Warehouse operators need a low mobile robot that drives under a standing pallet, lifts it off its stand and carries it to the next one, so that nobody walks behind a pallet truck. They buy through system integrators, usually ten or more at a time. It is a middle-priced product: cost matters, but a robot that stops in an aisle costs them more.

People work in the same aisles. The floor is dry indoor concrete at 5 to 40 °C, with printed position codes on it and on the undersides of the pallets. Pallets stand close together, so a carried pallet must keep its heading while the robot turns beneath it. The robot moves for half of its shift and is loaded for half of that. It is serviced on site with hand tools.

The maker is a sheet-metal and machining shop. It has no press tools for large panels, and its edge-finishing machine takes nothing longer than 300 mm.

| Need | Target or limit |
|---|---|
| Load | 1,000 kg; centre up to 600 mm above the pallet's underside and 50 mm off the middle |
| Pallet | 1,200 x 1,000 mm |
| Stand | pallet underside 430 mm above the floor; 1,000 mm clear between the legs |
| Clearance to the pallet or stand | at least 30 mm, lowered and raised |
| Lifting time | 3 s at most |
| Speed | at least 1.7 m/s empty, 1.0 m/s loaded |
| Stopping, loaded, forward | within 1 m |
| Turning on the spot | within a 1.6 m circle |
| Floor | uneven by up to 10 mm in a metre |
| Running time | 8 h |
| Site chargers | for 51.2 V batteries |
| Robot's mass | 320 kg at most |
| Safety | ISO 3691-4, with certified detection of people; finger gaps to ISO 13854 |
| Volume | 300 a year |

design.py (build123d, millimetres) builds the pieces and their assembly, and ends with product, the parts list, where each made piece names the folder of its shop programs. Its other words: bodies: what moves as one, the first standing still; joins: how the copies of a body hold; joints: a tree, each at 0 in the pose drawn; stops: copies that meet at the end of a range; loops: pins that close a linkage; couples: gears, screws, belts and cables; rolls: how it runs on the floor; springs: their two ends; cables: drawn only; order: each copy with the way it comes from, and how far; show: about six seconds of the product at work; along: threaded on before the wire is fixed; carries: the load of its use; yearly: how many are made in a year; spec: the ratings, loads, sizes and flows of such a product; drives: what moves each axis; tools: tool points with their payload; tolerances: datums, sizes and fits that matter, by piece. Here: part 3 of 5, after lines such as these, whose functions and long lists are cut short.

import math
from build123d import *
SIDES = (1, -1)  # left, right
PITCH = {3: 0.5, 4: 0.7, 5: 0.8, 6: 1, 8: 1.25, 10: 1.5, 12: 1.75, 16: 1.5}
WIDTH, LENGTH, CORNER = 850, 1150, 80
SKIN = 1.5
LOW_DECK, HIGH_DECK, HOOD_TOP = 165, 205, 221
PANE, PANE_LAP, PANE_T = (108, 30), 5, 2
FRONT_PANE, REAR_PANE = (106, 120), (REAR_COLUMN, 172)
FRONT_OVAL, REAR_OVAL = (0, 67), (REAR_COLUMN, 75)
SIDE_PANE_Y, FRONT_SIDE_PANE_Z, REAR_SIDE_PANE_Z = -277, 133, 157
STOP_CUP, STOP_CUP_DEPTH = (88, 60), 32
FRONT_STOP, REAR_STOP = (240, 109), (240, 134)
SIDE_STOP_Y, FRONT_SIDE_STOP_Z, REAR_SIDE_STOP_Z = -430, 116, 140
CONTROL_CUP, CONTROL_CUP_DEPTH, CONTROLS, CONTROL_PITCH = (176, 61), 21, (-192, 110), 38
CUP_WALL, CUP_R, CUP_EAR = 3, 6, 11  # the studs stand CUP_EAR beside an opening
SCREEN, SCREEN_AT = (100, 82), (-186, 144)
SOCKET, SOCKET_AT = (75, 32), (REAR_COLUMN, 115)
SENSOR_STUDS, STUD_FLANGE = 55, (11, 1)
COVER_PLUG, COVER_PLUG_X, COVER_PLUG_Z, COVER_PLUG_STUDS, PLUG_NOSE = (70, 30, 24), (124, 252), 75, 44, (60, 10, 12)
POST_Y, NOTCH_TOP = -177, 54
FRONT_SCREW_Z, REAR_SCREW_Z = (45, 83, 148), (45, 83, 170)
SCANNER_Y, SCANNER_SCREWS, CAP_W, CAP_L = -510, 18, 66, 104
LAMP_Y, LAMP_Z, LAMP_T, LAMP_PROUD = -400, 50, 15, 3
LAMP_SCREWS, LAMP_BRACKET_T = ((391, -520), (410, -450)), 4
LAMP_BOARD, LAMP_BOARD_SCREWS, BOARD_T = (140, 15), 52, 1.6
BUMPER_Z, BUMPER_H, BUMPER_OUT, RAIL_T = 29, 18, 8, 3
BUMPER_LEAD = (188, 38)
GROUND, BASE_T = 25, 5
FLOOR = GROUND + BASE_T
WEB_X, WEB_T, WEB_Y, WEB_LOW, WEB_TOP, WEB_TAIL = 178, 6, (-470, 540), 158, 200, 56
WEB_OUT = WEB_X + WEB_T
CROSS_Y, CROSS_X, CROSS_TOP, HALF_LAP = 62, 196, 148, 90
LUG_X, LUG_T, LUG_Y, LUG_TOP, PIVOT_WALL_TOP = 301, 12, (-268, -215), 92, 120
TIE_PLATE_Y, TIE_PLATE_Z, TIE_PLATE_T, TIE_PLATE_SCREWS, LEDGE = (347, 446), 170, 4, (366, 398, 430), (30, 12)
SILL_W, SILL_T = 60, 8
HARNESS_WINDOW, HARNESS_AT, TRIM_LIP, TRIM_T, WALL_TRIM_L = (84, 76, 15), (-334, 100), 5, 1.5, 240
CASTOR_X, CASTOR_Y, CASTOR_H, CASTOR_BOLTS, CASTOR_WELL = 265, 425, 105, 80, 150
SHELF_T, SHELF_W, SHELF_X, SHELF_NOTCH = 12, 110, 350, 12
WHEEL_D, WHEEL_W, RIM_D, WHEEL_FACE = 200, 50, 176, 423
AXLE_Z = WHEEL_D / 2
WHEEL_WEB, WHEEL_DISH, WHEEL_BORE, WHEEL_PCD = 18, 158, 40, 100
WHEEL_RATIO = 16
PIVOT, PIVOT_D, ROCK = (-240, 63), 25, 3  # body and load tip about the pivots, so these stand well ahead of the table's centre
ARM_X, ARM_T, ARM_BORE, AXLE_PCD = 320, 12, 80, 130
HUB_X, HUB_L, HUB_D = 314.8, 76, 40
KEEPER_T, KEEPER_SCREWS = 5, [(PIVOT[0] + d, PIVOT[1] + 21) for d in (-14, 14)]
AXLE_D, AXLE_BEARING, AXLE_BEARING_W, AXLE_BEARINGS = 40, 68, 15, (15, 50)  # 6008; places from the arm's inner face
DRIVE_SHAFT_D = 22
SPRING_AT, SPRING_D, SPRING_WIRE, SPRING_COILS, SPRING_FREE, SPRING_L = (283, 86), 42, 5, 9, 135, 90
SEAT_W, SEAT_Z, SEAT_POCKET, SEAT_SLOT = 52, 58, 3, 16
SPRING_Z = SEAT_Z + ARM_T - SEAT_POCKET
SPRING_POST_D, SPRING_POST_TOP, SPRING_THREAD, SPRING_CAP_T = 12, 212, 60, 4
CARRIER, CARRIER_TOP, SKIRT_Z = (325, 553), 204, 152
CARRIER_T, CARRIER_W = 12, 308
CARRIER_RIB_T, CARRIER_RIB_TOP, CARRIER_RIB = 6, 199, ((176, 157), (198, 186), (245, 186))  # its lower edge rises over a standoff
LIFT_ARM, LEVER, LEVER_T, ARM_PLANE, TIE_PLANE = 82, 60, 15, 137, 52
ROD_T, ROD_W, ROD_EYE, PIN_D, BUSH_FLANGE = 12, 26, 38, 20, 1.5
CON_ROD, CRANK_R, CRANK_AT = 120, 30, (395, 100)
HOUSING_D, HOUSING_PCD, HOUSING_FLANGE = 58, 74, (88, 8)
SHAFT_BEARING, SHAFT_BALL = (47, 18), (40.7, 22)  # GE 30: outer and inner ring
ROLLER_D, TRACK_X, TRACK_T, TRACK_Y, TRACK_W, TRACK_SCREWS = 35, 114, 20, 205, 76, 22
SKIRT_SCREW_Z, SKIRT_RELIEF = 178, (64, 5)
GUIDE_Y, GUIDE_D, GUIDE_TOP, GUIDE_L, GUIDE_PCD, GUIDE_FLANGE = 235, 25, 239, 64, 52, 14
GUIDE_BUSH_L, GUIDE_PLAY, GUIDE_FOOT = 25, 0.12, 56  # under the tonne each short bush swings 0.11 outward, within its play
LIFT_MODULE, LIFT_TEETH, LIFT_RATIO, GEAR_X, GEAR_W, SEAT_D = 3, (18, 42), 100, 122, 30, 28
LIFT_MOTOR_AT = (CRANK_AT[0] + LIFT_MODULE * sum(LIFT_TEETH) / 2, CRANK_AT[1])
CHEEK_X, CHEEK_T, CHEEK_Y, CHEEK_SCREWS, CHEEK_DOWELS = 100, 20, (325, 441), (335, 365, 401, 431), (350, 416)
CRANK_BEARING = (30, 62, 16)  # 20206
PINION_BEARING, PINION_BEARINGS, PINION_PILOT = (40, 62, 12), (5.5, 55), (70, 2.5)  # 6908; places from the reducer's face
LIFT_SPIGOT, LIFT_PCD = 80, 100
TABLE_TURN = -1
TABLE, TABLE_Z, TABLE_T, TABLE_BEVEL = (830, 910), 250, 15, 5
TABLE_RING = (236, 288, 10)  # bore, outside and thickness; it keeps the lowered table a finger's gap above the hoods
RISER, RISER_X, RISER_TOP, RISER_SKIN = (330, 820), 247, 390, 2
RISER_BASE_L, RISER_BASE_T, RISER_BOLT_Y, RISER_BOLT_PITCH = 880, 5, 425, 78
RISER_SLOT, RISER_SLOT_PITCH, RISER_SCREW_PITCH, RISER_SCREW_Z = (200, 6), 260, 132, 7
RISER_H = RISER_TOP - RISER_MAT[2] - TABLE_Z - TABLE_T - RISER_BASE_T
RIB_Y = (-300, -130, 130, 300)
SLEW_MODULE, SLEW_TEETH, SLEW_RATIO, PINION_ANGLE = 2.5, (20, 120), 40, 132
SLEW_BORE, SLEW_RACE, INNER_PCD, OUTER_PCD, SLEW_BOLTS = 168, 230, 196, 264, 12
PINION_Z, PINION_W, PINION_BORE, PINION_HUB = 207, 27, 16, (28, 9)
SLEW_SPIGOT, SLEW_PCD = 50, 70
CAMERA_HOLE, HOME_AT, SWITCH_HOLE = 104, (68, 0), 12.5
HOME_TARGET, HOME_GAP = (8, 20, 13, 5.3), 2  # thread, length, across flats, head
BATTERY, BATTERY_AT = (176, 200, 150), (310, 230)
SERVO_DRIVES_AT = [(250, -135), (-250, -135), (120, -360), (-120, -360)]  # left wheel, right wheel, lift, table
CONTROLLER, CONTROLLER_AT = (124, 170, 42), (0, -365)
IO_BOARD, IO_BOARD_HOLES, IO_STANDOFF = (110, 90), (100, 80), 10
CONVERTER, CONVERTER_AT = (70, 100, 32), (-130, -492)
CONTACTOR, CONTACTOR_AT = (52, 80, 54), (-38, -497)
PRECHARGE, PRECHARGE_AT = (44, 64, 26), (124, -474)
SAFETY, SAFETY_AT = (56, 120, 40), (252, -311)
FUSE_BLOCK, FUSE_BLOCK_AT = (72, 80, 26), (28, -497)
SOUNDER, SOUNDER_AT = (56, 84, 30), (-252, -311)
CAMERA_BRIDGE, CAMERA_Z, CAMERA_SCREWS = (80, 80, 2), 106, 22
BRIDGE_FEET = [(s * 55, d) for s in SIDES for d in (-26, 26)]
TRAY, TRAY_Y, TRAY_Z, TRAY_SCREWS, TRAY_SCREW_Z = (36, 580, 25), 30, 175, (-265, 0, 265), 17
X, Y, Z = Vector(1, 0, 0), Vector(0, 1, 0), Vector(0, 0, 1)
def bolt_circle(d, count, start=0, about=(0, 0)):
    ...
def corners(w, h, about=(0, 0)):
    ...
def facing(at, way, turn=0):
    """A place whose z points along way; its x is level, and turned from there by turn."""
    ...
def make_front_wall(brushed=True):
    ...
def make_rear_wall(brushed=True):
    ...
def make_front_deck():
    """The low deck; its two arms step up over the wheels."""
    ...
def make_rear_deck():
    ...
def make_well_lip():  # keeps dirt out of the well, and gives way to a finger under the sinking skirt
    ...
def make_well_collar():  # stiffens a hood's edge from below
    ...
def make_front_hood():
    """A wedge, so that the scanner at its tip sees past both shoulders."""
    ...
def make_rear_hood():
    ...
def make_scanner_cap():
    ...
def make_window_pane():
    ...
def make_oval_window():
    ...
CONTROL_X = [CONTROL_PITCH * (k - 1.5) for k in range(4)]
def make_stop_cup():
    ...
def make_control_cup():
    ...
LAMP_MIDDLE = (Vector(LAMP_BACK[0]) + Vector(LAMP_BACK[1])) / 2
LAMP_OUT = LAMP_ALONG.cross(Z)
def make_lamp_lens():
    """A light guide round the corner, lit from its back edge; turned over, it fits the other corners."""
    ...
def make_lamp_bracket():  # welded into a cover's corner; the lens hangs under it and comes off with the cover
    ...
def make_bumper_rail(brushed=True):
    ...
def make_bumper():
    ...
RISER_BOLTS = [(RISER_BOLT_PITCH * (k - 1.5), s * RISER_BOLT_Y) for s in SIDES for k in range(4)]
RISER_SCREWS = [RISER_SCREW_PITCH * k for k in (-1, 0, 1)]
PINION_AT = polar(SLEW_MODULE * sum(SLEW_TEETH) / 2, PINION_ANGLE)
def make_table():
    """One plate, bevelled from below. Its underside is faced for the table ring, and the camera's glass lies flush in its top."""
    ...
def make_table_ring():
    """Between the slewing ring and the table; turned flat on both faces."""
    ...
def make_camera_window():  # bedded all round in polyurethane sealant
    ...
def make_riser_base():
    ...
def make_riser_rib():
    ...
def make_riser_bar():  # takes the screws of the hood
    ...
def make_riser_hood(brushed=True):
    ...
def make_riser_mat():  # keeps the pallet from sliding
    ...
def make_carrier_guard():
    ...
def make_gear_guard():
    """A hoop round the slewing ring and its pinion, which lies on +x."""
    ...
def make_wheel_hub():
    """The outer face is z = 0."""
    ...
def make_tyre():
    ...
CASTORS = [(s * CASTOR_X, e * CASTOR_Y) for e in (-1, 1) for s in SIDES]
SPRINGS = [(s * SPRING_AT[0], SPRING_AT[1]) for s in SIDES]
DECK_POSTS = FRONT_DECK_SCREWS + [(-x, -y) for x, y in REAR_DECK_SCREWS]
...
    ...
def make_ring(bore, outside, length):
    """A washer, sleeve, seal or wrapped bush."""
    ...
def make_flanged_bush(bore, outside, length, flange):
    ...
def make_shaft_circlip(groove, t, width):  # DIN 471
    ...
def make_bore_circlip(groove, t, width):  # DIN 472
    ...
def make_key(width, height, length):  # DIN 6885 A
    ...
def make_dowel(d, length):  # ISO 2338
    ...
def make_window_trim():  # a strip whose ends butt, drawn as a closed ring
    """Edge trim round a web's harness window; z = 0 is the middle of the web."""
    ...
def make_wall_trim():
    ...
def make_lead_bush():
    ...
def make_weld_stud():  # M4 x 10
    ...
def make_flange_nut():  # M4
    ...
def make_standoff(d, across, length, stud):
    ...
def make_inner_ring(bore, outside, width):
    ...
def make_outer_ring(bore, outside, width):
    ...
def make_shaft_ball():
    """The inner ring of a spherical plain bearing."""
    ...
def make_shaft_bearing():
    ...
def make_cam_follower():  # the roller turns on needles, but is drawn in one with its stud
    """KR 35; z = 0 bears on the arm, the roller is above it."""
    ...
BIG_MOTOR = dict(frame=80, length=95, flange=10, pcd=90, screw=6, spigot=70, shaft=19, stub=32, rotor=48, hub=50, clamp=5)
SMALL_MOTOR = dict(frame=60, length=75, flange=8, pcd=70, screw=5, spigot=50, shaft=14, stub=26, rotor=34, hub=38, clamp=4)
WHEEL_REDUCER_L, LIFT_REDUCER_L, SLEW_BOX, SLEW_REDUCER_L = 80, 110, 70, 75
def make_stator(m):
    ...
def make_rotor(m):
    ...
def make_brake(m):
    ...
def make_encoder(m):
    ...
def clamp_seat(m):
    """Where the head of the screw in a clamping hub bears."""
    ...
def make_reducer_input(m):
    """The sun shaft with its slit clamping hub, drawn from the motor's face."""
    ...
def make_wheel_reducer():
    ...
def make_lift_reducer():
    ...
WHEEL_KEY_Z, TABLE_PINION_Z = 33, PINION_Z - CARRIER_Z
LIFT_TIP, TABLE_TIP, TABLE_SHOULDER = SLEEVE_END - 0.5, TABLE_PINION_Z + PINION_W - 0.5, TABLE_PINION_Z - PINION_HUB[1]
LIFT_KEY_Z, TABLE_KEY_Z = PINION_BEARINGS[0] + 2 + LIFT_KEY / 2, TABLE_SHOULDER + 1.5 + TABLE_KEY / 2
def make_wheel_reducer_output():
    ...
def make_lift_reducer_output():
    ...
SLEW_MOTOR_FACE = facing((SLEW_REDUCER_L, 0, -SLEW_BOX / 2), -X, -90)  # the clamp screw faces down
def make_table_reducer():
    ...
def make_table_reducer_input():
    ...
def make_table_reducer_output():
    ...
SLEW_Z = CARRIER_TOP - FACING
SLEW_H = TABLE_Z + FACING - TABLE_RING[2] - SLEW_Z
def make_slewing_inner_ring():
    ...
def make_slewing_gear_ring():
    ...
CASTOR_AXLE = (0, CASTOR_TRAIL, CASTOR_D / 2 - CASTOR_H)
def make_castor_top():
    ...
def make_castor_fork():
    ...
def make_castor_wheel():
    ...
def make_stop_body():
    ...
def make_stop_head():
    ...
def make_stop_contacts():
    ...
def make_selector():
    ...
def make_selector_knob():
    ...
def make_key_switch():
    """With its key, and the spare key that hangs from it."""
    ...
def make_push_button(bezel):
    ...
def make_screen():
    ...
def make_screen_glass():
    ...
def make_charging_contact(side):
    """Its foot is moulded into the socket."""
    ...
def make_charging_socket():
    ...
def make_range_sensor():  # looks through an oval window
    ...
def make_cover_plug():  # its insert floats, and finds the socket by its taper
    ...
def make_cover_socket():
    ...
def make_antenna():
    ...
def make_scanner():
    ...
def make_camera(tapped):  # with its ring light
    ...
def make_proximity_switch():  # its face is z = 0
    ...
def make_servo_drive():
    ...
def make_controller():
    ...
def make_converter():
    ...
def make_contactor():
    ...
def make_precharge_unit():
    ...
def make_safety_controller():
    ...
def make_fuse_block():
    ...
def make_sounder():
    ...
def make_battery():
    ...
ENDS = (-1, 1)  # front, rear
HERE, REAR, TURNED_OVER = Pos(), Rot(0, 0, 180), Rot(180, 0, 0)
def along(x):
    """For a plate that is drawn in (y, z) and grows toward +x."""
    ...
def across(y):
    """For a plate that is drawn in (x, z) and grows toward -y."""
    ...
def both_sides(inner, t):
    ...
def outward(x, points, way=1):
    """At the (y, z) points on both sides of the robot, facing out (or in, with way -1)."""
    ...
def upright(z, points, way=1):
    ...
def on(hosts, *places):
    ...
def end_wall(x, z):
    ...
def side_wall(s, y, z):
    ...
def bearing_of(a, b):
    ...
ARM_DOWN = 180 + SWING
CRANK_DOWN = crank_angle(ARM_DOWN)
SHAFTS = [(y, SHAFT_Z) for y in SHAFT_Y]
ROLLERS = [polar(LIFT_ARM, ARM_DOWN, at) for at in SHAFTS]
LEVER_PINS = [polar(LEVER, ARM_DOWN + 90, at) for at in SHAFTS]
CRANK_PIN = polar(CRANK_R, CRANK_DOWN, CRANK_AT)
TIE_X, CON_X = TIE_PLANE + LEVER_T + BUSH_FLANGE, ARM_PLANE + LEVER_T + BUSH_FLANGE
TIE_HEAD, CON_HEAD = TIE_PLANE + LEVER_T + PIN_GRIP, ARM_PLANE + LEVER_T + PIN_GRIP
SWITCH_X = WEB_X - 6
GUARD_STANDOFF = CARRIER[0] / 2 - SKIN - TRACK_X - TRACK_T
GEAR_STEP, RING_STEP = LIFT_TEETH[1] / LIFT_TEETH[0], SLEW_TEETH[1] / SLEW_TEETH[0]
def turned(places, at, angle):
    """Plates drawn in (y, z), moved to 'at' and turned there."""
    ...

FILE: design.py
AXLES = outward(ARM_X, [(0, AXLE_Z)])
WHEELS = outward(WHEEL_FACE, [(0, AXLE_Z)])
PIVOT_PINS = outward(PIVOT_START, [PIVOT])
WHEEL_MOTORS = on(AXLES, Pos(0, 0, -WHEEL_REDUCER_L))
CASTOR_TOPS = upright(CASTOR_H, CASTORS)
HOUSINGS = outward(WEB_OUT, SHAFTS)
BALLS = on(HOUSINGS, Pos(0, 0, BALL_MIDDLE))
CRANKSHAFT = turned([along(0)], CRANK_AT, CRANK_DOWN + 180)
LIFT_REDUCER = [facing((-CHEEK_X, *LIFT_MOTOR_AT), -X, 180)]  # the clamp screw faces the rear
LIFT_OUTPUT = on(LIFT_REDUCER, Rot(0, 0, GEAR_STEP * (CRANK_DOWN + 180) - 180 / LIFT_TEETH[0]))
LIFT_INPUT = on(LIFT_REDUCER, Pos(0, 0, -LIFT_REDUCER_L))
LIFT_MOTOR = on(LIFT_INPUT, REAR)
TABLE_REDUCER = upright(CARRIER_Z, [PINION_AT])
TABLE_OUTPUT = on(TABLE_REDUCER, Rot(0, 0, PINION_ANGLE + 180 + 180 / SLEW_TEETH[0] - RING_STEP * (TABLE_TURN - PINION_ANGLE)))
TABLE_INPUT = on(TABLE_REDUCER, SLEW_MOTOR_FACE)
TABLE_MOTOR = on(TABLE_INPUT, REAR)
GUIDES = [Pos(0, e * GUIDE_Y, CARRIER_Z) * Rot(0, 0, -90 * e) for e in ENDS]
TRACKS = outward(TRACK_X + TRACK_T, [(e * TRACK_Y, 0) for e in ENDS])
ASKEW = Rot(0, 0, TABLE_TURN)
RISERS = [ASKEW * Pos(s * RISER_X, 0, TABLE_Z + TABLE_T + RISER_BASE_T) for s in SIDES]
RISER_ENDS = on(RISERS, *[facing((0, e * RISER[1] / 2, 0), Y * e) for e in ENDS])
LENSES = on((HERE, REAR), *[Pos(0, 0, LAMP_Z + LAMP_T / 2) * Rot(0, turn, 0) for turn in (0, 180)])
LAMP_BRACKETS = [Pos(0, 0, (LAMP_T + LAMP_BRACKET_T) / 2) * place for place in LENSES]
LAMP_BOARDS = on(LENSES, facing(LAMP_MIDDLE - LAMP_OUT * BOARD_T, LAMP_OUT))
STOP_CUPS = [end_wall(*FRONT_STOP), side_wall(-1, SIDE_STOP_Y, FRONT_SIDE_STOP_Z), REAR * end_wall(*REAR_STOP), REAR * side_wall(-1, SIDE_STOP_Y, REAR_SIDE_STOP_Z)]
STOPS = on(STOP_CUPS, Pos(0, 0, -STOP_CUP_DEPTH))
PANEL = [end_wall(*CONTROLS)]
BUTTONS = on(PANEL, *[Pos(x, 0, -CONTROL_CUP_DEPTH) for x in CONTROL_X])
PANES = [end_wall(*FRONT_PANE), *[side_wall(s, SIDE_PANE_Y, FRONT_SIDE_PANE_Z) for s in SIDES],
         REAR * end_wall(*REAR_PANE), *[REAR * side_wall(-s, SIDE_PANE_Y, REAR_SIDE_PANE_Z) for s in SIDES]]
OVALS = [end_wall(*FRONT_OVAL), REAR * end_wall(*REAR_OVAL)]
DISPLAY, DOCK = [REAR * end_wall(*SCREEN_AT)], [REAR * end_wall(*SOCKET_AT)]
COVER_PLUGS = [turn * end_wall(x, COVER_PLUG_Z) for turn, x in zip((HERE, REAR), COVER_PLUG_X)]
TRAYS = [Pos(s * WEB_OUT, TRAY_Y, TRAY_Z) * turn for s, turn in zip(SIDES, (HERE, REAR))]

IO_BOARD_AT = [Pos(*CONTROLLER_AT, FLOOR + CONTROLLER[2] + IO_STANDOFF)]


def studs(hosts, offset):
    return on(hosts, *[Pos(s * offset, 0) * TURNED_OVER for s in SIDES])


def motor_screws(motors, m):
    return on(motors, *upright(-m["flange"], bolt_circle(m["pcd"], 4, 45), -1))


FRONT_STUDS = studs(STOP_CUPS[:2], STOP_CUP[0] / 2 + CUP_EAR) + studs(PANEL, CONTROL_CUP[0] / 2 + CUP_EAR) + studs(OVALS[:1], SENSOR_STUDS) + studs(COVER_PLUGS[:1], COVER_PLUG_STUDS)
REAR_STUDS = (studs(STOP_CUPS[2:], STOP_CUP[0] / 2 + CUP_EAR) + studs(DISPLAY, SCREEN[0] / 2 + CUP_EAR) + studs(DOCK, SOCKET[0] / 2 + CUP_EAR + 3) + studs(OVALS[1:], SENSOR_STUDS)
              + studs(COVER_PLUGS[1:], COVER_PLUG_STUDS))
LEFT_AND_RIGHT = (HERE, Rot(0, 180, 0))  # for a plate that is drawn on the left, about its middle plane

AT = {
    # Frame
    "Base plate": [Pos(0, 0, GROUND)],
    "Web": both_sides(WEB_X, WEB_T),
    "Cross wall": [across(-CROSS_Y), across(CROSS_Y + WEB_T)],
    "Pivot wall": [across(LUG_Y[0])],
    "Pivot lug": both_sides(LUG_X, LUG_T),
    "Pivot rib": on([across(LUG_Y[1] - WEB_T / 2)], *LEFT_AND_RIGHT),
    "Sill": upright(FLOOR, [(0, e * GUIDE_Y) for e in ENDS]),
    "Post socket": upright(FLOOR + SILL_T, [(0, e * GUIDE_Y) for e in ENDS]),
    "Castor shelf": on([Pos(0, 0, CASTOR_H + SHELF_T / 2)], *LEFT_AND_RIGHT),
    "Shelf gusset": on([across(LEDGE_FRONT - WEB_T / 2)], *LEFT_AND_RIGHT),
    "Tie ledge": on([Pos(0, 0, TIE_PLATE_Z - LEDGE[1] / 2)], *LEFT_AND_RIGHT),
    "Tie plate": [Pos(0, 0, TIE_PLATE_Z)],
    "Tie plate washer": upright(TIE_PLATE_Z + TIE_PLATE_T, TIE_PLATE_BOLTS),
    "Tie plate screw": upright(TIE_PLATE_Z + TIE_PLATE_T + 1.6, TIE_PLATE_BOLTS),
    "Shelf leg": on(both_sides(SHELF_X - WEB_T, WEB_T), Pos(CASTOR_Y, FLOOR)),
    "Bumper rail": [HERE, REAR],
    "Bumper": [HERE, REAR],
    "Lift pad": upright(FLOOR + SILL_T, [(s * (TRACK_X + TRACK_T / 2), e * (TRACK_Y + 17)) for s in SIDES for e in ENDS]),
    "Front side post": outward(WIDTH / 2 - SKIN, [(POST_Y, FLOOR)]),
    "Rear side post": outward(WIDTH / 2 - SKIN, [(-POST_Y, FLOOR)]),
    "Front deck post": upright(FLOOR, DECK_POSTS[:4]),
    "Rear deck post": upright(FLOOR, DECK_POSTS[4:]),
    "Post screw": upright(GROUND, DECK_POSTS + SIDE_POST_SCREWS, -1),
    # Rockers and wheels
    "Pivot pin": PIVOT_PINS,
    "Keeper": both_sides(WEB_X - KEEPER_T, KEEPER_T),
    "Keeper screw": outward(WEB_X - KEEPER_T, KEEPER_SCREWS, -1),
    "Pivot circlip": on(PIVOT_PINS, Pos(0, 0, PIVOT_GROOVE + 0.05)),
    "Rocker arm": both_sides(ARM_X, ARM_T),
    "Rocker hub": outward(HUB_X, [PIVOT]),
    "Pivot bush": on(outward(HUB_X, [PIVOT]), TURNED_OVER, Pos(0, 0, HUB_L)),
    "Castor plate": on([Pos(0, -CASTOR_Y, CASTOR_H + SHELF_T / 2)], *LEFT_AND_RIGHT),
    "Rocker pad": [facing((s * (WEB_X + WEB_T / 2), -CASTOR_Y, z), Z * way, 90) for s in SIDES for z, way in ((SHELF_TOP, 1), (CASTOR_H, -1))],
    "Spring seat": [Pos(*at, SEAT_Z) * turn for at, turn in zip(SPRINGS, (HERE, REAR))],
    "Spring rib": on([across(SPRING_AT[1])], *LEFT_AND_RIGHT),
    "Spring post": upright(GROUND, SPRINGS),
    "Rocker spring": upright(SPRING_Z, SPRINGS),
    "Spring cap": upright(SPRING_Z + SPRING_L, SPRINGS),
    "Spring nut": upright(SPRING_Z + SPRING_L + SPRING_CAP_T, SPRINGS),
    "Axle housing": AXLES,
    "Axle seal": on(AXLES, Pos(0, 0, AXLE_SHOULDER + 1)),
    "Axle bearing": on(AXLES, *[Pos(0, 0, z) for z in AXLE_BEARINGS]),
    "Bearing spacer": on(AXLES, Pos(0, 0, AXLE_BEARINGS[0] + AXLE_BEARING_W)),
    "Race spacer": on(AXLES, Pos(0, 0, AXLE_BEARINGS[0] + AXLE_BEARING_W)),
    "Housing circlip": on(AXLES, Pos(0, 0, AXLE_BEARINGS[0] - 2.6)),
    "Axle": AXLES,
    "Axle circlip": on(AXLES, Pos(0, 0, AXLE_BEARINGS[0] - 1.85)),
    "Axle screw": on(AXLES, *upright(ARM_T + 10, AXLE_BOLTS)),
    "Wheel key": on(AXLES, facing((DRIVE_SHAFT_D / 2 - 3.5, 0, WHEEL_KEY_Z), X, 90)),
    "Wheel motor screw": motor_screws(WHEEL_MOTORS, BIG_MOTOR),
    "Wheel clamp screw": on(WHEEL_MOTORS, facing(clamp_seat(BIG_MOTOR), X)),
    "Wheel screw, thread lock": on(WHEELS, *upright(-11, bolt_circle(WHEEL_PCD, 4))),
    "Castor wheel": on(CASTOR_TOPS, *[facing(Vector(CASTOR_AXLE) + X * s * 7.2, X * s) for s in SIDES]),
    "Castor screw, thread lock": on(CASTOR_TOPS, *upright(-6, corners(CASTOR_BOLTS, CASTOR_BOLTS), -1)),
    # Lift
    "Lift shaft": [p for at in SHAFTS for p in turned([along(0)], at, ARM_DOWN)],
    "Lift arm": turned(both_sides(ARM_PLANE, LEVER_T), SHAFTS[0], ARM_DOWN),
    "Bell crank": turned(both_sides(ARM_PLANE, LEVER_T), SHAFTS[1], ARM_DOWN),
    "Tie lever": [p for at in SHAFTS for p in turned(both_sides(TIE_PLANE, LEVER_T), at, ARM_DOWN)],
    "Lift roller": [p for at in ROLLERS for p in outward(ARM_PLANE, [at], -1)],
    "Roller washer": [p for at in ROLLERS for p in outward(ARM_PLANE + LEVER_T, [at])],
    "Roller nut": [p for at in ROLLERS for p in outward(ARM_PLANE + LEVER_T + ROLLER_WASHER[2], [at])],
    "Shaft housing": HOUSINGS[:2],
    "Floating housing": HOUSINGS[2:],
    "Bearing circlip": on(HOUSINGS[:2], Pos(0, 0, BEARING_CLIP + 0.05)),
    "Shaft washer": on(BALLS, Pos(0, 0, SHAFT_BALL[1] / 2)),
    "Shaft screw, thread lock": on(BALLS, Pos(0, 0, SHAFT_BALL[1] / 2 + 3)),
    "Housing screw": outward(WEB_OUT + HOUSING_FLANGE[1], HOUSING_SCREWS),
    "Tie rod": turned(both_sides(TIE_X, ROD_T), LEVER_PINS[0], 0),
    "Tie rod bush": outward(TIE_X, LEVER_PINS, -1),
    "Connecting rod": turned(both_sides(CON_X, ROD_T), LEVER_PINS[1], bearing_of(LEVER_PINS[1], CRANK_PIN)),
    "Connecting rod bush": outward(CON_X, [LEVER_PINS[1], CRANK_PIN], -1),
    "Link pin": [p for x, at in zip((TIE_HEAD, TIE_HEAD, CON_HEAD), LEVER_PINS + LEVER_PINS[1:]) for p in outward(x, [at])],
    "Crank pin": outward(CON_HEAD, [CRANK_PIN]),
    "Crank bearing": outward(CHEEK_X, [CRANK_AT]),
    "Crank cheek": [along(CHEEK_X)],
    "Gear cheek": [along(-CHEEK_X - CHEEK_T)],
    "Cheek dowel": upright(GROUND + 0.5, [(s * CHEEK_MIDDLE, y) for s in SIDES for y in CHEEK_DOWELS]),
    "Cheek screw": upright(GROUND, [(s * CHEEK_MIDDLE, y) for s in SIDES for y in CHEEK_SCREWS], -1),
    "Crank key": on(CRANKSHAFT, *[facing((SEAT_D / 2 - 4, 0, s * CRANK_KEY_X), X, 90) for s in SIDES]),
    "Crank": on(CRANKSHAFT, Pos(0, 0, GEAR_X)),
    "Crank gear": on(CRANKSHAFT, Pos(0, 0, -GEAR_X - GEAR_W)),
    "Lift reducer screw": on(LIFT_REDUCER, *upright(CHEEK_T, bolt_circle(LIFT_PCD, 4, 45))),
    "Pinion bearing": on(LIFT_REDUCER, *[Pos(0, 0, z) for z in PINION_BEARINGS]),
    "Pinion housing screw": on(LIFT_REDUCER, *upright(CHEEK_T + PINION_FLANGE[1], PINION_SCREWS)),
    "Lift pinion key": on(LIFT_OUTPUT, facing((LIFT_SHAFT_D / 2 - 4, 0, LIFT_KEY_Z), X, 90)),
    "Lift pinion washer": on(LIFT_OUTPUT, Pos(0, 0, LIFT_TIP + 0.5)),
    "Lift pinion screw, thread lock": on(LIFT_OUTPUT, Pos(0, 0, LIFT_TIP + 2)),
    "Lift motor screw": motor_screws(LIFT_MOTOR, BIG_MOTOR),
    "Lift clamp screw": on(LIFT_INPUT, facing(clamp_seat(BIG_MOTOR), X)),
    "Guide post": upright(FLOOR, [(0, e * GUIDE_Y) for e in ENDS]),
    "Guide post screw": upright(GROUND, [(0, e * GUIDE_Y) for e in ENDS], -1),
    "Lift switch": [facing((SWITCH_X, y, z), -X) for y, z in LIFT_SWITCHES],
    "Lift switch nut": [facing((x, y, z), way) for x, way in ((WEB_OUT, X), (WEB_X, -X)) for y, z in LIFT_SWITCHES],
    # Carrier and table
    "Carrier plate": [Pos(0, 0, CARRIER_Z)],
    "Carrier rib": both_sides(CARRIER_W / 2, CARRIER_RIB_T),
    "Track screw": upright(CARRIER_TOP, TRACK_BOLTS),
    "Guide bush": on(GUIDES, Pos(0, 0, 1 - GUIDE_L)),
    "Guide screw": upright(CARRIER_TOP, GUIDE_BOLTS),
    "Ring dowel": upright(SLEW_Z - 7, RING_DOWELS),
    "Carrier screw": upright(CARRIER_TOP, SLEW_REDUCER_BOLTS),
    "Guard standoff": on(TRACKS, Pos(0, SKIRT_SCREW_Z)),
    "Guard screw": on(TRACKS, Pos(0, SKIRT_SCREW_Z, CARRIER[0] / 2 - TRACK_X - TRACK_T)),
    "Gear guard": [Pos(0, 0, CARRIER_TOP + SKIN) * Rot(0, 0, PINION_ANGLE)],
    "Home switch": upright(SLEW_Z + SLEW_H - HOME_TARGET[3] - HOME_GAP, [HOME_AT]),
    "Home target screw, thread lock": on([ASKEW], *upright(SLEW_Z + SLEW_H, [HOME_AT], -1)),
    "Home target sleeve": on([ASKEW], *upright(SLEW_Z + SLEW_H, [HOME_AT])),
    "Home switch nut": upright(SLEW_Z, [HOME_AT]) + upright(CARRIER_Z, [HOME_AT], -1),
    "Table clamp screw": on(TABLE_INPUT, facing(clamp_seat(SMALL_MOTOR), X)),
    "Table motor screw": motor_screws(TABLE_MOTOR, SMALL_MOTOR),
    "Table pinion": on(TABLE_OUTPUT, Pos(0, 0, TABLE_PINION_Z)),
    "Table pinion key": on(TABLE_OUTPUT, facing((PINION_BORE / 2 - 3, 0, TABLE_KEY_Z), X, 90)),
    "Table pinion washer": on(TABLE_OUTPUT, Pos(0, 0, TABLE_TIP + 0.5)),
    "Table pinion screw, thread lock": on(TABLE_OUTPUT, Pos(0, 0, TABLE_TIP + 2)),
    "Slewing inner ring": [Pos(0, 0, SLEW_Z)],
    "Slewing gear ring": [ASKEW * Pos(0, 0, SLEW_Z)],
    "Table ring": [ASKEW * Pos(0, 0, SLEW_Z + SLEW_H)],
    "Ring screw": upright(SLEW_Z + SLEW_H - 14, bolt_circle(INNER_PCD, SLEW_BOLTS, 15)),
    "Table": [ASKEW * Pos(0, 0, TABLE_Z)],
    "Camera window": [Pos(0, 0, TABLE_Z + TABLE_T)],
    "Table screw": on([ASKEW], *upright(TABLE_Z + TABLE_T, bolt_circle(OUTER_PCD, SLEW_BOLTS, 15))),
    "Riser base": on(RISERS, Pos(0, 0, -RISER_BASE_T)),
    "Riser rib": on(RISERS, *[across(y) for y in RIB_Y]),
    "Riser bar": on(RISER_ENDS, Pos(0, 0, -RISER_SKIN)),
    "Riser mat": on(RISERS, Pos(0, 0, RISER_H)),
    "Riser screw": on(RISER_ENDS, *[Pos(x, RISER_SCREW_Z) for x in RISER_SCREWS]),
    "Riser bolt, thread lock": on(RISERS, *upright(0, RISER_BOLTS)),
    # Electrics
    "Battery": [Pos(s * BATTERY_AT[0], BATTERY_AT[1], FLOOR) * turn for s, turn in zip(SIDES, (HERE, REAR))],
    "Battery screw, thread lock": upright(FLOOR + 5, BATTERY_SCREWS),
    "Servo drive": [Pos(*at, FLOOR) * (REAR if k == 1 else HERE) for k, at in enumerate(SERVO_DRIVES_AT)],
    "Controller": upright(FLOOR, [CONTROLLER_AT]),
    "Converter": upright(FLOOR, [CONVERTER_AT]),
    "Contactor": upright(FLOOR, [CONTACTOR_AT]),
    "Fuse block": upright(FLOOR, [FUSE_BLOCK_AT]),
    "Precharge unit": upright(FLOOR, [PRECHARGE_AT]),
    "Safety controller": [facing((*SAFETY_AT, FLOOR), Z, 90)],
    "Sounder": [facing((*SOUNDER_AT, FLOOR), Z, 90)],
    "Cover socket": upright(FLOOR, COVER_SOCKETS_AT),
    "Unit screw, nylon patch": upright(FLOOR + 3, UNIT_SCREWS),
    "Board standoff": on(IO_BOARD_AT, *upright(-IO_STANDOFF, corners(*IO_BOARD_HOLES))),
    "Board screw": on(IO_BOARD_AT, *upright(BOARD_T, corners(*IO_BOARD_HOLES))),
    "Camera bridge": [Pos(0, 0, FLOOR)],
    "Bridge screw, thread lock": upright(FLOOR + CAMERA_BRIDGE[2], BRIDGE_FEET),
    "Load camera": [Pos(0, 0, CAMERA_Z)],
    "Floor camera": [facing((0, 0, CAMERA_Z - CAMERA_BRIDGE[2]), -Z, 90)],
    "Camera screw": upright(CAMERA_Z + 6, CAMERA_BOLTS),
    "Tray screw": outward(WEB_OUT + SKIN, [(TRAY_Y + y, TRAY_Z + TRAY_SCREW_Z) for y in TRAY_SCREWS]),
    "Window trim": on(both_sides(WEB_X, WEB_T), Pos(*HARNESS_AT, WEB_T / 2)),
    "Wall trim": [Pos(0, y, top) for y, top in zip(WALLS_Y, (CROSS_TOP, CROSS_TOP, PIVOT_WALL_TOP))],
    "Lead bush": on((HERE, REAR), facing((BUMPER_LEAD[0], RAIL_T - LENGTH / 2, BUMPER_LEAD[1]), Y)),
    "Lamp board screw": on(LAMP_BOARDS, *upright(0, [(s * LAMP_BOARD_SCREWS, 0) for s in SIDES], -1)),
    "Lamp screw, nylon patch": upright(LAMP_Z, [tuple((lens * Pos(p)).position)[:2] for lens in LENSES for p in LAMP_SCREWS], -1),
    # Covers
    "Rear deck": [REAR * Pos(0, 0, HIGH_DECK - SKIN)],
    "Well collar": on((HERE, REAR), Pos(0, 0, HOOD_TOP - SKIN)),
    "Well lip": on((HERE, REAR), Pos(0, 0, HOOD_TOP)),
    "Scanner cap": [Pos(0, SCANNER_Y, HOOD_TOP)],
    "Scanner": [Pos(0, SCANNER_Y, LOW_DECK)],
    "Scanner screw": upright(LOW_DECK - SKIN, [(s * SCANNER_SCREWS, SCANNER_Y) for s in SIDES], -1),
    "Weld stud": FRONT_STUDS + REAR_STUDS,
    "Stud nut": on(FRONT_STUDS + REAR_STUDS, Pos(0, 0, CUP_WALL)),
    "Stop contacts": on(STOPS, Pos(0, 0, -CUP_WALL)),
    "Button nut": on(BUTTONS, Pos(0, 0, -CUP_WALL) * TURNED_OVER),
    "Antenna": on(PANES[4:], Pos(0, 0, -PANE_T)),
    "Side screw": outward(WIDTH / 2, [(POST_Y, z) for z in FRONT_SCREW_Z] + [(-POST_Y, z) for z in REAR_SCREW_Z]),
    "Deck screw": upright(LOW_DECK, DECK_POSTS[:4]) + upright(HIGH_DECK, DECK_POSTS[4:]),
}
AT["Link circlip"] = on(AT["Link pin"], Pos(0, 0, -PIN_GRIP - LEVER_T - 1.35))
AT["Pin shim"] = on(AT["Link pin"] + AT["Crank pin"], Pos(0, 0, -PIN_SHIM[2]))
for places, names in (
        (AXLES, ("Wheel reducer", "Wheel reducer output")), (WHEELS, ("Wheel hub", "Tyre")), (CASTOR_TOPS, ("Castor top", "Castor fork")),
        (WHEEL_MOTORS, ("Wheel reducer input", "Wheel stator", "Wheel rotor", "Wheel brake", "Wheel encoder")),
        (LIFT_INPUT, ("Lift reducer input",)), (LIFT_MOTOR, ("Lift stator", "Lift rotor", "Lift brake", "Lift encoder")),
        (TABLE_INPUT, ("Table reducer input",)), (TABLE_MOTOR, ("Table stator", "Table rotor", "Table brake", "Table encoder")),
        (AT["Axle bearing"], ("Axle bearing race",)), (AT["Crank bearing"], ("Crank bearing race",)), (CRANKSHAFT, ("Crankshaft",)),
        (AT["Pinion bearing"], ("Pinion bearing race",)), (BALLS, ("Shaft bearing", "Shaft bearing ball")), (LAMP_BRACKETS, ("Lamp bracket",)), (COVER_PLUGS, ("Cover plug",)),
        (LIFT_REDUCER, ("Lift reducer", "Pinion housing")), (LIFT_OUTPUT, ("Lift reducer output", "Lift pinion")), (TABLE_REDUCER, ("Table reducer",)), (TABLE_OUTPUT, ("Table reducer output",)),
        (TRACKS, ("Track block",)), (GUIDES, ("Guide housing",)), (RISERS, ("Riser hood",)), (TRAYS, ("Cable tray",)), (IO_BOARD_AT, ("IO board",)),
        (LENSES, ("Lamp lens",)), (LAMP_BOARDS, ("Lamp board",)), ([HERE], ("Carrier guard", "Front wall", "Front deck", "Front hood")), ([REAR], ("Rear wall", "Rear hood")),
        (STOP_CUPS, ("Stop cup",)), (STOPS, ("Stop button", "Stop head")), (PANEL, ("Control cup",)), (BUTTONS[:1], ("Selector", "Selector knob")), (BUTTONS[1:2], ("Key switch",)),
        (BUTTONS[2:3], ("Start button",)), (BUTTONS[3:], ("Reset button",)), (PANES, ("Window pane",)), (OVALS, ("Oval window", "Range sensor")),
        (DISPLAY, ("Screen", "Screen glass")), (DOCK, ("Charging socket", "Plus contact", "Minus contact"))):
    AT.update(dict.fromkeys(names, places))


def put(name, piece):
    return [place * piece for place in AT[name]]


if __name__ == "__main__":
    assembly = Compound(children=[
        *put("Base plate", make_base_plate()),  # Base plate
        *put("Web", make_web()),  # Web
        *put("Cross wall", make_cross_wall()),  # Cross wall
        *put("Pivot lug", make_pivot_lug()),  # Pivot lug
        *put("Pivot rib", make_pivot_rib()),  # Pivot rib
        *put("Pivot wall", make_pivot_wall()),  # Pivot wall
        *put("Sill", make_sill()),  # Sill
        *put("Post socket", make_post_socket()),  # Post socket
        *put("Castor shelf", make_castor_shelf()),  # Castor shelf
        *put("Shelf leg", make_shelf_leg()),  # Shelf leg
        *put("Shelf gusset", make_shelf_gusset()),  # Shelf gusset
        *put("Tie ledge", make_tie_ledge()),  # Tie ledge
        *put("Tie plate", make_tie_plate()),  # Tie plate
        *put("Bumper rail", make_bumper_rail()),  # Bumper rail
        *put("Rocker arm", make_rocker_arm()),  # Rocker arm
        *put("Rocker hub", make_rocker_hub()),  # Rocker hub
        *put("Castor plate", make_castor_plate()),  # Castor plate
        *put("Carrier plate", make_carrier_plate()),  # Carrier plate
        *put("Carrier rib", make_carrier_rib()),  # Carrier rib
        *put("Spring seat", make_spring_seat()),  # Spring seat
        *put("Spring rib", make_spring_rib()),  # Spring rib
        *put("Spring post", make_spring_post()),  # Spring post
        *put("Spring cap", make_spring_cap()),  # Spring cap
        *put("Rocker spring", make_rocker_spring()),  # Rocker spring
        *put("Table ring", make_table_ring()),  # Table ring
        *put("Table", make_table()),  # Table
        *put("Riser base", make_riser_base()),  # Riser base
        *put("Riser rib", make_riser_rib()),  # Riser rib
        *put("Riser bar", make_riser_bar()),  # Riser bar
        *put("Lift shaft", make_lift_shaft()),  # Lift shaft
        *put("Lift arm", make_lift_arm()),  # Lift arm
        *put("Bell crank", make_bell_crank()),  # Bell crank
        *put("Tie lever", make_tie_lever()),  # Tie lever
        *put("Tie rod", make_tie_rod()),  # Tie rod
        *put("Connecting rod", make_connecting_rod()),  # Connecting rod
        *put("Keeper", make_keeper()),  # Keeper
        *put("Front wall", make_front_wall()),  # Front wall
        *put("Front deck", make_front_deck()),  # Front deck
        *put("Front hood", make_front_hood()),  # Front hood
        *put("Scanner cap", make_scanner_cap()),  # Scanner cap
        *put("Rear wall", make_rear_wall()),  # Rear wall
        *put("Rear deck", make_rear_deck()),  # Rear deck
        *put("Rear hood", make_rear_hood()),  # Rear hood
        *put("Well collar", make_well_collar()),  # Well collar
        *put("Lamp bracket", make_lamp_bracket()),  # Lamp bracket
        *put("Carrier guard", make_carrier_guard()),  # Carrier guard
        *put("Gear guard", make_gear_guard()),  # Gear guard
        *put("Riser hood", make_riser_hood()),  # Riser hood
        *put("Cable tray", make_cable_tray()),  # Cable tray
        *put("Camera bridge", make_camera_bridge()),  # Camera bridge
        *put("Front side post", make_front_side_post()),  # Front side post
        *put("Rear side post", make_rear_side_post()),  # Rear side post
        *put("Front deck post", make_front_deck_post()),  # Front deck post
        *put("Rear deck post", make_rear_deck_post()),  # Rear deck post
        *put("Axle housing", make_axle_housing()),  # Axle housing
        *put("Bearing spacer", make_bearing_spacer()),  # Bearing spacer
        *put("Race spacer", make_race_spacer()),  # Race spacer
        *put("Shaft housing", make_shaft_housing()),  # Shaft housing
        *put("Floating housing", make_floating_housing()),  # Floating housing
        *put("Pinion housing", make_pinion_housing()),  # Pinion housing
        *put("Guide housing", make_guide_housing()),  # Guide housing
        *put("Crank cheek", make_crank_cheek()),  # Crank cheek

        *put("Gear cheek", make_gear_cheek()),  # Gear cheek
        *put("Wheel hub", make_wheel_hub()),  # Wheel hub
        *put("Axle", make_axle()),  # Axle
        *put("Crankshaft", make_crankshaft()),  # Crankshaft
        *put("Link pin", make_link_pin()),  # Link pin
        *put("Crank pin", make_crank_pin()),  # Crank pin
        *put("Crank gear", make_crank_gear()),  # Crank gear
        *put("Lift pinion", make_lift_pinion()),  # Lift pinion
        *put("Table pinion", make_table_pinion()),  # Table pinion
        *put("Crank", make_crank()),  # Crank
        *put("Pivot pin", make_pivot_pin()),  # Pivot pin
        *put("Guide post", make_guide_post()),  # Guide post
        *put("Track block", make_track_block()),  # Track block
        *put("Stop cup", make_stop_cup()),  # Stop cup
        *put("Control cup", make_control_cup()),  # Control cup
        *put("Window pane", make_window_pane()),  # Window pane
        *put("Oval window", make_oval_window()),  # Oval window
        *put("Lamp lens", make_lamp_lens()),  # Lamp lens
        *put("Lift pad", make_rubber_pad()),  # Lift pad
        *put("Rocker pad", make_rubber_pad()),  # Rocker pad
        *put("Riser mat", make_riser_mat()),  # Riser mat
        *put("Well lip", make_well_lip()),  # Well lip
        *put("IO board", make_io_board()),  # IO board
        *put("Lamp board", make_lamp_board()),  # Lamp board
        *put("Wheel stator", make_stator(BIG_MOTOR)),  # Wheel stator
        *put("Wheel rotor", make_rotor(BIG_MOTOR)),  # Wheel rotor
        *put("Wheel brake", make_brake(BIG_MOTOR)),  # Wheel brake
        *put("Wheel encoder", make_encoder(BIG_MOTOR)),  # Wheel encoder
        *put("Lift stator", make_stator(BIG_MOTOR)),  # Lift stator
        *put("Lift rotor", make_rotor(BIG_MOTOR)),  # Lift rotor
        *put("Lift brake", make_brake(BIG_MOTOR)),  # Lift brake
        *put("Lift encoder", make_encoder(BIG_MOTOR)),  # Lift encoder
        *put("Table stator", make_stator(SMALL_MOTOR)),  # Table stator
        *put("Table rotor", make_rotor(SMALL_MOTOR)),  # Table rotor
        *put("Table brake", make_brake(SMALL_MOTOR)),  # Table brake
        *put("Table encoder", make_encoder(SMALL_MOTOR)),  # Table encoder
        *put("Wheel reducer", make_wheel_reducer()),  # Wheel reducer
        *put("Wheel reducer output", make_wheel_reducer_output()),  # Wheel reducer output
        *put("Wheel reducer input", make_reducer_input(BIG_MOTOR)),  # Wheel reducer input
        *put("Lift reducer", make_lift_reducer()),  # Lift reducer
        *put("Lift reducer output", make_lift_reducer_output()),  # Lift reducer output
        *put("Lift reducer input", make_reducer_input(BIG_MOTOR)),  # Lift reducer input
        *put("Table reducer", make_table_reducer()),  # Table reducer
        *put("Table reducer output", make_table_reducer_output()),  # Table reducer output
        *put("Table reducer input", make_table_reducer_input()),  # Table reducer input
        *put("Slewing inner ring", make_slewing_inner_ring()),  # Slewing inner ring
        *put("Slewing gear ring", make_slewing_gear_ring()),  # Slewing gear ring
        *put("Axle bearing", make_outer_ring(AXLE_D, AXLE_BEARING, AXLE_BEARING_W)),  # Axle bearing
        *put("Axle bearing race", make_inner_ring(AXLE_D, AXLE_BEARING, AXLE_BEARING_W)),  # Axle bearing race
        *put("Crank bearing", make_outer_ring(*CRANK_BEARING)),  # Crank bearing
        *put("Crank bearing race", make_inner_ring(*CRANK_BEARING)),  # Crank bearing race
        *put("Pinion bearing", make_outer_ring(*PINION_BEARING)),  # Pinion bearing
        *put("Pinion bearing race", make_inner_ring(*PINION_BEARING)),  # Pinion bearing race
        *put("Lift roller", make_cam_follower()),  # Lift roller
        *put("Pivot bush", make_flanged_bush(PIVOT_D, BUSH_25, 21.5, 35)),  # Pivot bush
        *put("Shaft bearing", make_shaft_bearing()),  # Shaft bearing
        *put("Shaft bearing ball", make_shaft_ball()),  # Shaft bearing ball
        *put("Tie rod bush", make_flanged_bush(PIN_D, BUSH_20, 11.5, 30)),  # Tie rod bush
        *put("Connecting rod bush", make_flanged_bush(PIN_D, BUSH_20, 11.5, 30)),  # Connecting rod bush
        *put("Guide bush", make_ring(GUIDE_D, BUSH_25, GUIDE_BUSH_L)),  # Guide bush
        *put("Axle seal", make_ring(*SEAL)),  # Axle seal
        *put("Tyre", make_tyre()),  # Tyre
        *put("Castor top", make_castor_top()),  # Castor top
        *put("Castor fork", make_castor_fork()),  # Castor fork
        *put("Castor wheel", make_castor_wheel()),  # Castor wheel
        *put("Battery", make_battery()),  # Battery
        *put("Servo drive", make_servo_drive()),  # Servo drive
        *put("Controller", make_controller()),  # Controller
        *put("Converter", make_converter()),  # Converter
        *put("Contactor", make_contactor()),  # Contactor
        *put("Precharge unit", make_precharge_unit()),  # Precharge unit
        *put("Safety controller", make_safety_controller()),  # Safety controller
        *put("Fuse block", make_fuse_block()),  # Fuse block
        *put("Sounder", make_sounder()),  # Sounder
        *put("Cover plug", make_cover_plug()),  # Cover plug
        *put("Cover socket", make_cover_socket()),  # Cover socket
        *put("Scanner", make_scanner()),  # Scanner
        *put("Load camera", make_camera(False)),  # Load camera
        *put("Floor camera", make_camera(True)),  # Floor camera
        *put("Camera window", make_camera_window()),  # Camera window
        *put("Range sensor", make_range_sensor()),  # Range sensor
        *put("Lift switch", make_proximity_switch()),  # Lift switch
        *put("Home switch", make_proximity_switch()),  # Home switch
        *put("Antenna", make_antenna()),  # Antenna
        *put("Bumper", make_bumper()),  # Bumper
        *put("Stop button", make_stop_body()),  # Stop button
        *put("Stop head", make_stop_head()),  # Stop head
        *put("Stop contacts", make_stop_contacts()),  # Stop contacts
        *put("Selector", make_selector()),  # Selector
        *put("Selector knob", make_selector_knob()),  # Selector knob
        *put("Key switch", make_key_switch()),  # Key switch
        *put("Start button", make_push_button(22)),  # Start button
        *put("Reset button", make_push_button(25)),  # Reset button
        *put("Screen", make_screen()),  # Screen
        *put("Screen glass", make_screen_glass()),  # Screen glass
        *put("Charging socket", make_charging_socket()),  # Charging socket
        *put("Plus contact", make_charging_contact(1)),  # Plus contact
        *put("Minus contact", make_charging_contact(-1)),  # Minus contact
        *put("Window trim", make_window_trim()),  # Window trim
        *put("Wall trim", make_wall_trim()),  # Wall trim
        *put("Lead bush", make_lead_bush()),  # Lead bush
        *put("Board screw", make_cap_screw(3, 6)),  # Board screw
        *put("Lamp board screw", make_cap_screw(3, 8)),  # Lamp board screw
        *put("Bridge screw, thread lock", make_cap_screw(4, 6)),  # Bridge screw, thread lock
        *put("Unit screw, nylon patch", make_cap_screw(4, 8)),  # Unit screw, nylon patch
        *put("Camera screw", make_cap_screw(4, 12)),  # Camera screw
        *put("Table clamp screw", make_cap_screw(4, 12)),  # Table clamp screw
        *put("Lamp screw, nylon patch", make_cap_screw(4, 20)),  # Lamp screw, nylon patch
        *put("Table motor screw", make_cap_screw(5, 16)),  # Table motor screw
        *put("Wheel clamp screw", make_cap_screw(5, 16)),  # Wheel clamp screw
        *put("Lift clamp screw", make_cap_screw(5, 16)),  # Lift clamp screw
        *put("Battery screw, thread lock", make_cap_screw(5, 10)),  # Battery screw, thread lock
        *put("Keeper screw", make_cap_screw(6, 12)),  # Keeper screw
        *put("Housing screw", make_cap_screw(6, 16)),  # Housing screw
        *put("Wheel motor screw", make_cap_screw(6, 20)),  # Wheel motor screw
        *put("Lift motor screw", make_cap_screw(6, 20)),  # Lift motor screw
        *put("Guide screw", make_cap_screw(6, 25)),  # Guide screw
        *put("Lift pinion screw, thread lock", make_cap_screw(8, 16)),  # Lift pinion screw, thread lock
        *put("Tie plate screw", make_cap_screw(8, 20)),  # Tie plate screw
        *put("Pinion housing screw", make_cap_screw(8, 25)),  # Pinion housing screw
        *put("Axle screw", make_cap_screw(8, 35)),  # Axle screw
        *put("Castor screw, thread lock", make_cap_screw(10, 16)),  # Castor screw, thread lock
        *put("Wheel screw, thread lock", make_cap_screw(10, 20)),  # Wheel screw, thread lock
        *put("Shaft screw, thread lock", make_cap_screw(10, 20)),  # Shaft screw, thread lock
        *put("Ring screw", make_cap_screw(10, 35)),  # Ring screw
        *put("Tray screw", make_button_screw(4, 8)),  # Tray screw
        *put("Scanner screw", make_button_screw(4, 8)),  # Scanner screw
        *put("Riser screw", make_button_screw(5, 8)),  # Riser screw
        *put("Deck screw", make_button_screw(5, 10)),  # Deck screw
        *put("Guard screw", make_button_screw(5, 10)),  # Guard screw
        *put("Side screw", make_button_screw(6, 12)),  # Side screw
        *put("Table pinion screw, thread lock", make_button_screw(6, 12)),  # Table pinion screw, thread lock
        *put("Riser bolt, thread lock", make_button_screw(10, 20)),  # Riser bolt, thread lock
        *put("Post screw", make_sunk_screw(6, 16)),  # Post screw
        *put("Carrier screw", make_sunk_screw(6, 20)),  # Carrier screw
        *put("Cheek screw", make_sunk_screw(6, 20)),  # Cheek screw
        *put("Guide post screw", make_sunk_screw(6, 20)),  # Guide post screw
        *put("Track screw", make_sunk_screw(8, 25)),  # Track screw
        *put("Lift reducer screw", make_sunk_screw(8, 35)),  # Lift reducer screw
        *put("Table screw", make_sunk_screw(10, 40)),  # Table screw
        *put("Home target screw, thread lock", make_hexagon_screw(*HOME_TARGET)),  # Home target screw, thread lock
        *put("Spring nut", make_lock_nut()),  # Spring nut
        *put("Stud nut", make_flange_nut()),  # Stud nut
        *put("Cheek dowel", make_dowel(8, 16)),  # Cheek dowel
        *put("Ring dowel", make_dowel(8, 16)),  # Ring dowel
        *put("Roller nut", make_nut(STUD_D, 24, 13)),  # Roller nut
        *put("Lift switch nut", make_nut(12, 17, 4)),  # Lift switch nut
        *put("Home switch nut", make_nut(12, 17, 4)),  # Home switch nut
        *put("Button nut", make_nut(19, 22, 3)),  # Button nut
        *put("Weld stud", make_weld_stud()),  # Weld stud
        *put("Board standoff", make_standoff(3, 5.5, IO_STANDOFF, 6)),  # Board standoff
        *put("Guard standoff", make_standoff(5, 8, GUARD_STANDOFF, 8)),  # Guard standoff
        *put("Tie plate washer", make_ring(8.4, 16, 1.6)),  # Tie plate washer
        *put("Roller washer", make_ring(*ROLLER_WASHER)),  # Roller washer
        *put("Home target sleeve", make_ring(8.4, 13, TABLE_RING[2])),  # Home target sleeve
        *put("Shaft washer", make_ring(11, 34, 3)),  # Shaft washer
        *put("Pin shim", make_ring(PIN_SHIM[0] + 0.1, *PIN_SHIM[1:])),  # Pin shim
        *put("Lift pinion washer", make_ring(8.4, 30, 1.5)),  # Lift pinion washer
        *put("Table pinion washer", make_ring(6.4, 25, 1.5)),  # Table pinion washer
        *put("Table pinion key", make_key(5, 5, TABLE_KEY)),  # Table pinion key
        *put("Wheel key", make_key(6, 6, 32)),  # Wheel key
        *put("Crank key", make_key(8, 7, KEY_8)),  # Crank key
        *put("Lift pinion key", make_key(8, 7, LIFT_KEY)),  # Lift pinion key
        *put("Link circlip", make_shaft_circlip(19, 1.2, 2.6)),  # Link circlip
        *put("Pivot circlip", make_shaft_circlip(23.9, 1.2, 3)),  # Pivot circlip
        *put("Axle circlip", make_shaft_circlip(37.5, 1.75, 4.4)),  # Axle circlip
        *put("Housing circlip", make_bore_circlip(71, 2.5, 6)),  # Housing circlip
        *put("Bearing circlip", make_bore_circlip(49.5, 1.75, 4.4)),  # Bearing circlip
    ])


# ---------------------------------------------------------------- the product

ORANGE, BLACK, BRIGHT, ALLOY = "#f07410 paint", "#1b1c1e paint", "ground steel", "aluminium"
PLATE, SHEET, AL, CRMO, SHAFTING = "structural steel S355", "steel DC01", "aluminium 6061-T6", "alloy steel 42CrMo4", "hardened shaft steel"


def made(material, finish, *names):
    return {name: {"folder": name.lower().replace(" ", "_"), "material": material, "finish": finish} for name in names}


def standard(size, finish, *names):
    return {name: {"bought": size, "finish": finish} for name in names}


def bought(title, material, finish, grams, *names, **more):
    return {name: {"bought": title, "material": material, "finish": finish, "grams": grams, **more} for name in names}


def threads(d, points, way, depth, male=False, pitch=None):
    return [{"male": male, "d": d, "pitch": pitch or PITCH[d], "from": list(Vector(p)), "to": list(Vector(p) + way * depth)} for p in points]


def motor_threads(m, place):
    return threads(m["screw"], [(place * Pos(p)).position for p in bolt_circle(m["pcd"], 4, 45)], Plane(place).z_dir, 13)


def servo_motor(axis, title, grams):
    parts = (("stator", "aluminium", "black paint"), ("rotor", "steel C45", BRIGHT), ("brake", "mild steel S235", "zinc steel"), ("encoder", "PA6", "black plastic"))
    return {f"{axis} {part}": {"bought": title, "material": material, "finish": finish, "grams": g} for (part, material, finish), g in zip(parts, grams)}


def reducer(axis, title, grams, m, case_threads, output_threads):
    return {**bought(title, "aluminium", ALLOY, grams[0], f"{axis} reducer", threads=case_threads),
            **bought(title, "steel C45", BRIGHT, grams[1], f"{axis} reducer output", threads=output_threads),
            **bought(title, "steel C45", BRIGHT, grams[2], f"{axis} reducer input", threads=threads(m["clamp"], [clamp_seat(m) - X * (m["clamp"] + 0.75)], -X, 0.35 * m["hub"]))}


def bush(size, grams, *names):
    return bought(size, "mild steel strip with sintered bronze and PTFE lining", "tin-plated steel", grams, *names)


def circlip(size, grams, name):
    return bought(size, "spring steel", "blackened spring steel", grams, name, flexible=True)


def button(title, finish, name):
    return bought(title, "brass", finish, 25, name, threads=threads(19, [(0, 0, 0)], -Z, 16, True, 1))


LIFT_REDUCER_TORQUE = 230
WHEEL_SERVO, LIFT_SERVO = [f"servo motor 48 V 1 kW, 3.2 N m, 3000 rpm, 80 frame, with 24 V spring brake {brake} N m and absolute encoder" for brake in (2.5, 6)]
CASTOR = "low twin-wheel swivel castor 75, polyurethane, sealed bearings, 500 kg"
SLEWING_RING = f"four-point ball slewing ring {SLEW_BORE} x 305 x {SLEW_H}, sealed, hardened outer gear module 2.5 x 120"
STOP = "emergency stop button 22 mm, 32 mm head, twist release, 2 NC, 24 V"
SELECTOR, SCREEN_UNIT, SOCKET_UNIT = "selector switch 19 mm, 24 V", "touch screen 4.3 inch, 24 V 3 W", "docking contact block, 2 poles, 58 V 40 A"

PIECES = {
    **made(PLATE, BLACK, "Base plate", "Web", "Cross wall", "Pivot wall", "Pivot lug", "Pivot rib", "Sill", "Post socket", "Castor shelf", "Shelf leg", "Shelf gusset", "Tie ledge", "Tie plate",
           "Bumper rail", "Rocker arm", "Rocker hub", "Castor plate", "Spring seat", "Spring rib", "Carrier plate", "Carrier rib", "Riser base", "Riser rib", "Riser bar"),
    "Spring post": {"folder": "spring_post", "material": PLATE, "finish": BLACK, "threads": threads(SPRING_POST_D, [(0, 0, SPRING_POST_TOP - GROUND)], -Z, SPRING_THREAD, True)},
    **made("spring steel", "blackened steel", "Rocker spring"),
    **made(AL, BLACK, "Table"),
    **made(AL, ALLOY, "Table ring"),
    **made(PLATE, "blackened steel", "Lift shaft", "Lift arm", "Bell crank", "Tie lever", "Tie rod", "Connecting rod", "Keeper", "Race spacer", "Spring cap"),
    **made(PLATE, ORANGE, "Lamp bracket"),
    **made(SHEET, ORANGE, "Front wall", "Front deck", "Front hood", "Scanner cap", "Rear wall", "Rear deck", "Rear hood", "Well collar"),
    **made(SHEET, BLACK, "Carrier guard", "Gear guard", "Riser hood"),
    **made("galvanised steel DX51D", "zinc steel", "Cable tray", "Camera bridge"),
    **made(AL, ALLOY, "Front side post", "Rear side post", "Front deck post", "Rear deck post", "Axle housing", "Bearing spacer", "Shaft housing", "Floating housing", "Pinion housing",
           "Guide housing", "Crank cheek", "Gear cheek"),
    **made(AL, "#e6e2d6 paint", "Wheel hub"),
    **made(CRMO, BRIGHT, "Axle", "Crankshaft", "Link pin", "Crank pin", "Crank gear", "Lift pinion", "Table pinion"),
    **made("steel C45", "blackened steel", "Crank"),
    **made(SHAFTING, BRIGHT, "Pivot pin"),
    **made(SHAFTING, "blackened steel", "Guide post"),
    **made("wear steel 450 HB", "blackened steel", "Track block"),
    **made("ABS", "black plastic", "Stop cup", "Control cup"),
    **made("acrylic", "#34373b plastic", "Window pane", "Oval window"),
    **made("acrylic", "#5dff8c plastic", "Lamp lens"),
    **{name: {"folder": "rubber_pad", "material": "rubber NBR", "finish": "black rubber"} for name in ("Lift pad", "Rocker pad")},
    **made("rubber NBR", "black rubber", "Riser mat", "Well lip"),
    **made("FR4", "green plastic", "IO board", "Lamp board"),
    # Drives
    **servo_motor("Wheel", WHEEL_SERVO, (2000, 750, 550, 100)),
    **servo_motor("Lift", LIFT_SERVO, (2000, 750, 550, 100)),
    **servo_motor("Table", "servo motor 48 V 400 W, 1.27 N m, 3000 rpm, 60 frame, with 24 V spring brake 1.5 N m and absolute encoder", (900, 320, 300, 80)),
    **reducer("Wheel", f"planetary reducer {WHEEL_RATIO}:1, size 90, 110 N m", (1800, 1000, 400), BIG_MOTOR,
              threads(8, AXLE_BOLTS, -Z, 15) + motor_threads(BIG_MOTOR, Pos(0, 0, -WHEEL_REDUCER_L)), []),
    **reducer("Lift", f"planetary reducer {LIFT_RATIO}:1, size 115, {LIFT_REDUCER_TORQUE} N m, long keyed shaft", (3400, 2300, 400), BIG_MOTOR,
              threads(8, bolt_circle(LIFT_PCD, 4, 45), -Z, 18) + motor_threads(BIG_MOTOR, Pos(0, 0, -LIFT_REDUCER_L)), threads(8, [(0, 0, LIFT_TIP)], -Z, 19)),
    **reducer("Table", f"right-angle planetary reducer {SLEW_RATIO}:1, size 70, 50 N m", (1150, 600, 200), SMALL_MOTOR,
              threads(6, bolt_circle(SLEW_PCD, 4, 45), -Z, 12) + motor_threads(SMALL_MOTOR, SLEW_MOTOR_FACE), threads(6, [(0, 0, TABLE_TIP)], -Z, 14)),
    # Bearings, seals and wheels
    **bought(SLEWING_RING, "bearing steel", "blackened steel", 4900, "Slewing inner ring"),
    **bought(SLEWING_RING, "bearing steel", "blackened steel", 6400, "Slewing gear ring", threads=threads(10, [(x, y, SLEW_H) for x, y in bolt_circle(OUTER_PCD, SLEW_BOLTS, 15)], -Z, 22)),
    **bought("ball bearing 6008-2RS, 40 x 68 x 15", "bearing steel", BRIGHT, 95, "Axle bearing", "Axle bearing race"),
    **bought("self-aligning barrel roller bearing 20206, 30 x 62 x 16, greased", "bearing steel", BRIGHT, 100, "Crank bearing", "Crank bearing race"),
    **bought("ball bearing 6908-2RS, 40 x 62 x 12", "bearing steel", BRIGHT, 55, "Pinion bearing", "Pinion bearing race"),
    **bought("cam follower KR 35 PP, needle bearing, M16 x 1.5", "bearing steel", BRIGHT, 165, "Lift roller", threads=threads(STUD_D, [(0, 0, STUD_THREAD - STUD_L)], -Z, STUD_THREAD, True)),
    **bush("flanged composite bush 25 x 28 x 21.5, flange 35", 24, "Pivot bush"),
    **bought("spherical plain bearing GE 30 UK, 30 x 47 x 22, PTFE lined", "bearing steel", BRIGHT, 75, "Shaft bearing", "Shaft bearing ball"),
    **bush("flanged composite bush 20 x 23 x 11.5, flange 30", 12, "Tie rod bush", "Connecting rod bush"),
    **bush("wrapped composite bush 25 x 28 x 25", 24, "Guide bush"),
    **bought("rotary shaft seal 47 x 62 x 6, type A, nbr", "rubber", "black rubber", 14, "Axle seal"),
    **bought("band tyre 200 x 50 x 176, polyurethane 93 Shore A on a steel band", "polyurethane on steel", "#2a2826 plastic", 950, "Tyre"),
    **bought(CASTOR, "mild steel S235", "zinc steel", 780, "Castor top"),
    **bought(CASTOR, "cast steel", "zinc steel", 850, "Castor fork"),
    **bought(CASTOR, "polyurethane on iron", "#2a2826 plastic", 330, "Castor wheel"),
    # Electrics
    **bought("lithium iron phosphate battery 51.2 V 20 Ah, 60 A, 100 A for 10 s, with fuse, management board, protection, thermistors and charge switch", "steel case", "#2b3f66 paint", 10000, "Battery"),
    **bought("servo drive 48 V, 30 A, 75 A peak, CAN, with brake output, brake release input, quick stop, encoder output and two-channel safe torque off", "aluminium", "black anodised aluminium", 450, "Servo drive"),
    **bought("navigation controller 24 V 20 W, with inertial sensor, radio, CAN and Ethernet", "aluminium", ALLOY, 900, "Controller",
             threads=threads(3, [(x, y, CONTROLLER[2]) for x, y in corners(*IO_BOARD_HOLES)], -Z, 8)),
    **bought("DC-DC converter 48 V to 24 V, 10 A, with remote on/off", "aluminium", ALLOY, 350, "Converter"),
    **bought("DC contactor 80 V 200 A with mirror contact, coil 24 V 3 W", "PA6", "black plastic", 430, "Contactor"),
    **bought("precharge unit 58 V: relay with 24 V coil, and 22 ohm 50 W resistor", "aluminium", ALLOY, 110, "Precharge unit"),
    **bought("safety controller 24 V 4 W, PL e, with two-channel inputs, safety edge inputs, two speed inputs, field selection outputs, automatic and monitored reset, delayed 2 A outputs and CAN", "PA6", "#f2c200 plastic", 280, "Safety controller"),
    **bought("fuse block 58 V with return bar: 150 A main, 2 x 80 A, 40 A, 20 A, 10 A", "PA6", "black plastic", 260, "Fuse block"),
    **bought("blind-mate connector, floating plug: 2 poles 58 V 40 A, 36 signal poles, Ethernet and 2 coaxial", "PA6-GF30", "grey plastic", 80, "Cover plug"),
    **bought("blind-mate connector, socket: 2 poles 58 V 40 A, 36 signal poles, Ethernet and 2 coaxial", "PA6-GF30", "grey plastic", 70, "Cover socket"),
    **bought("voice sounder 24 V 5 W", "ABS", "black plastic", 120, "Sounder"),
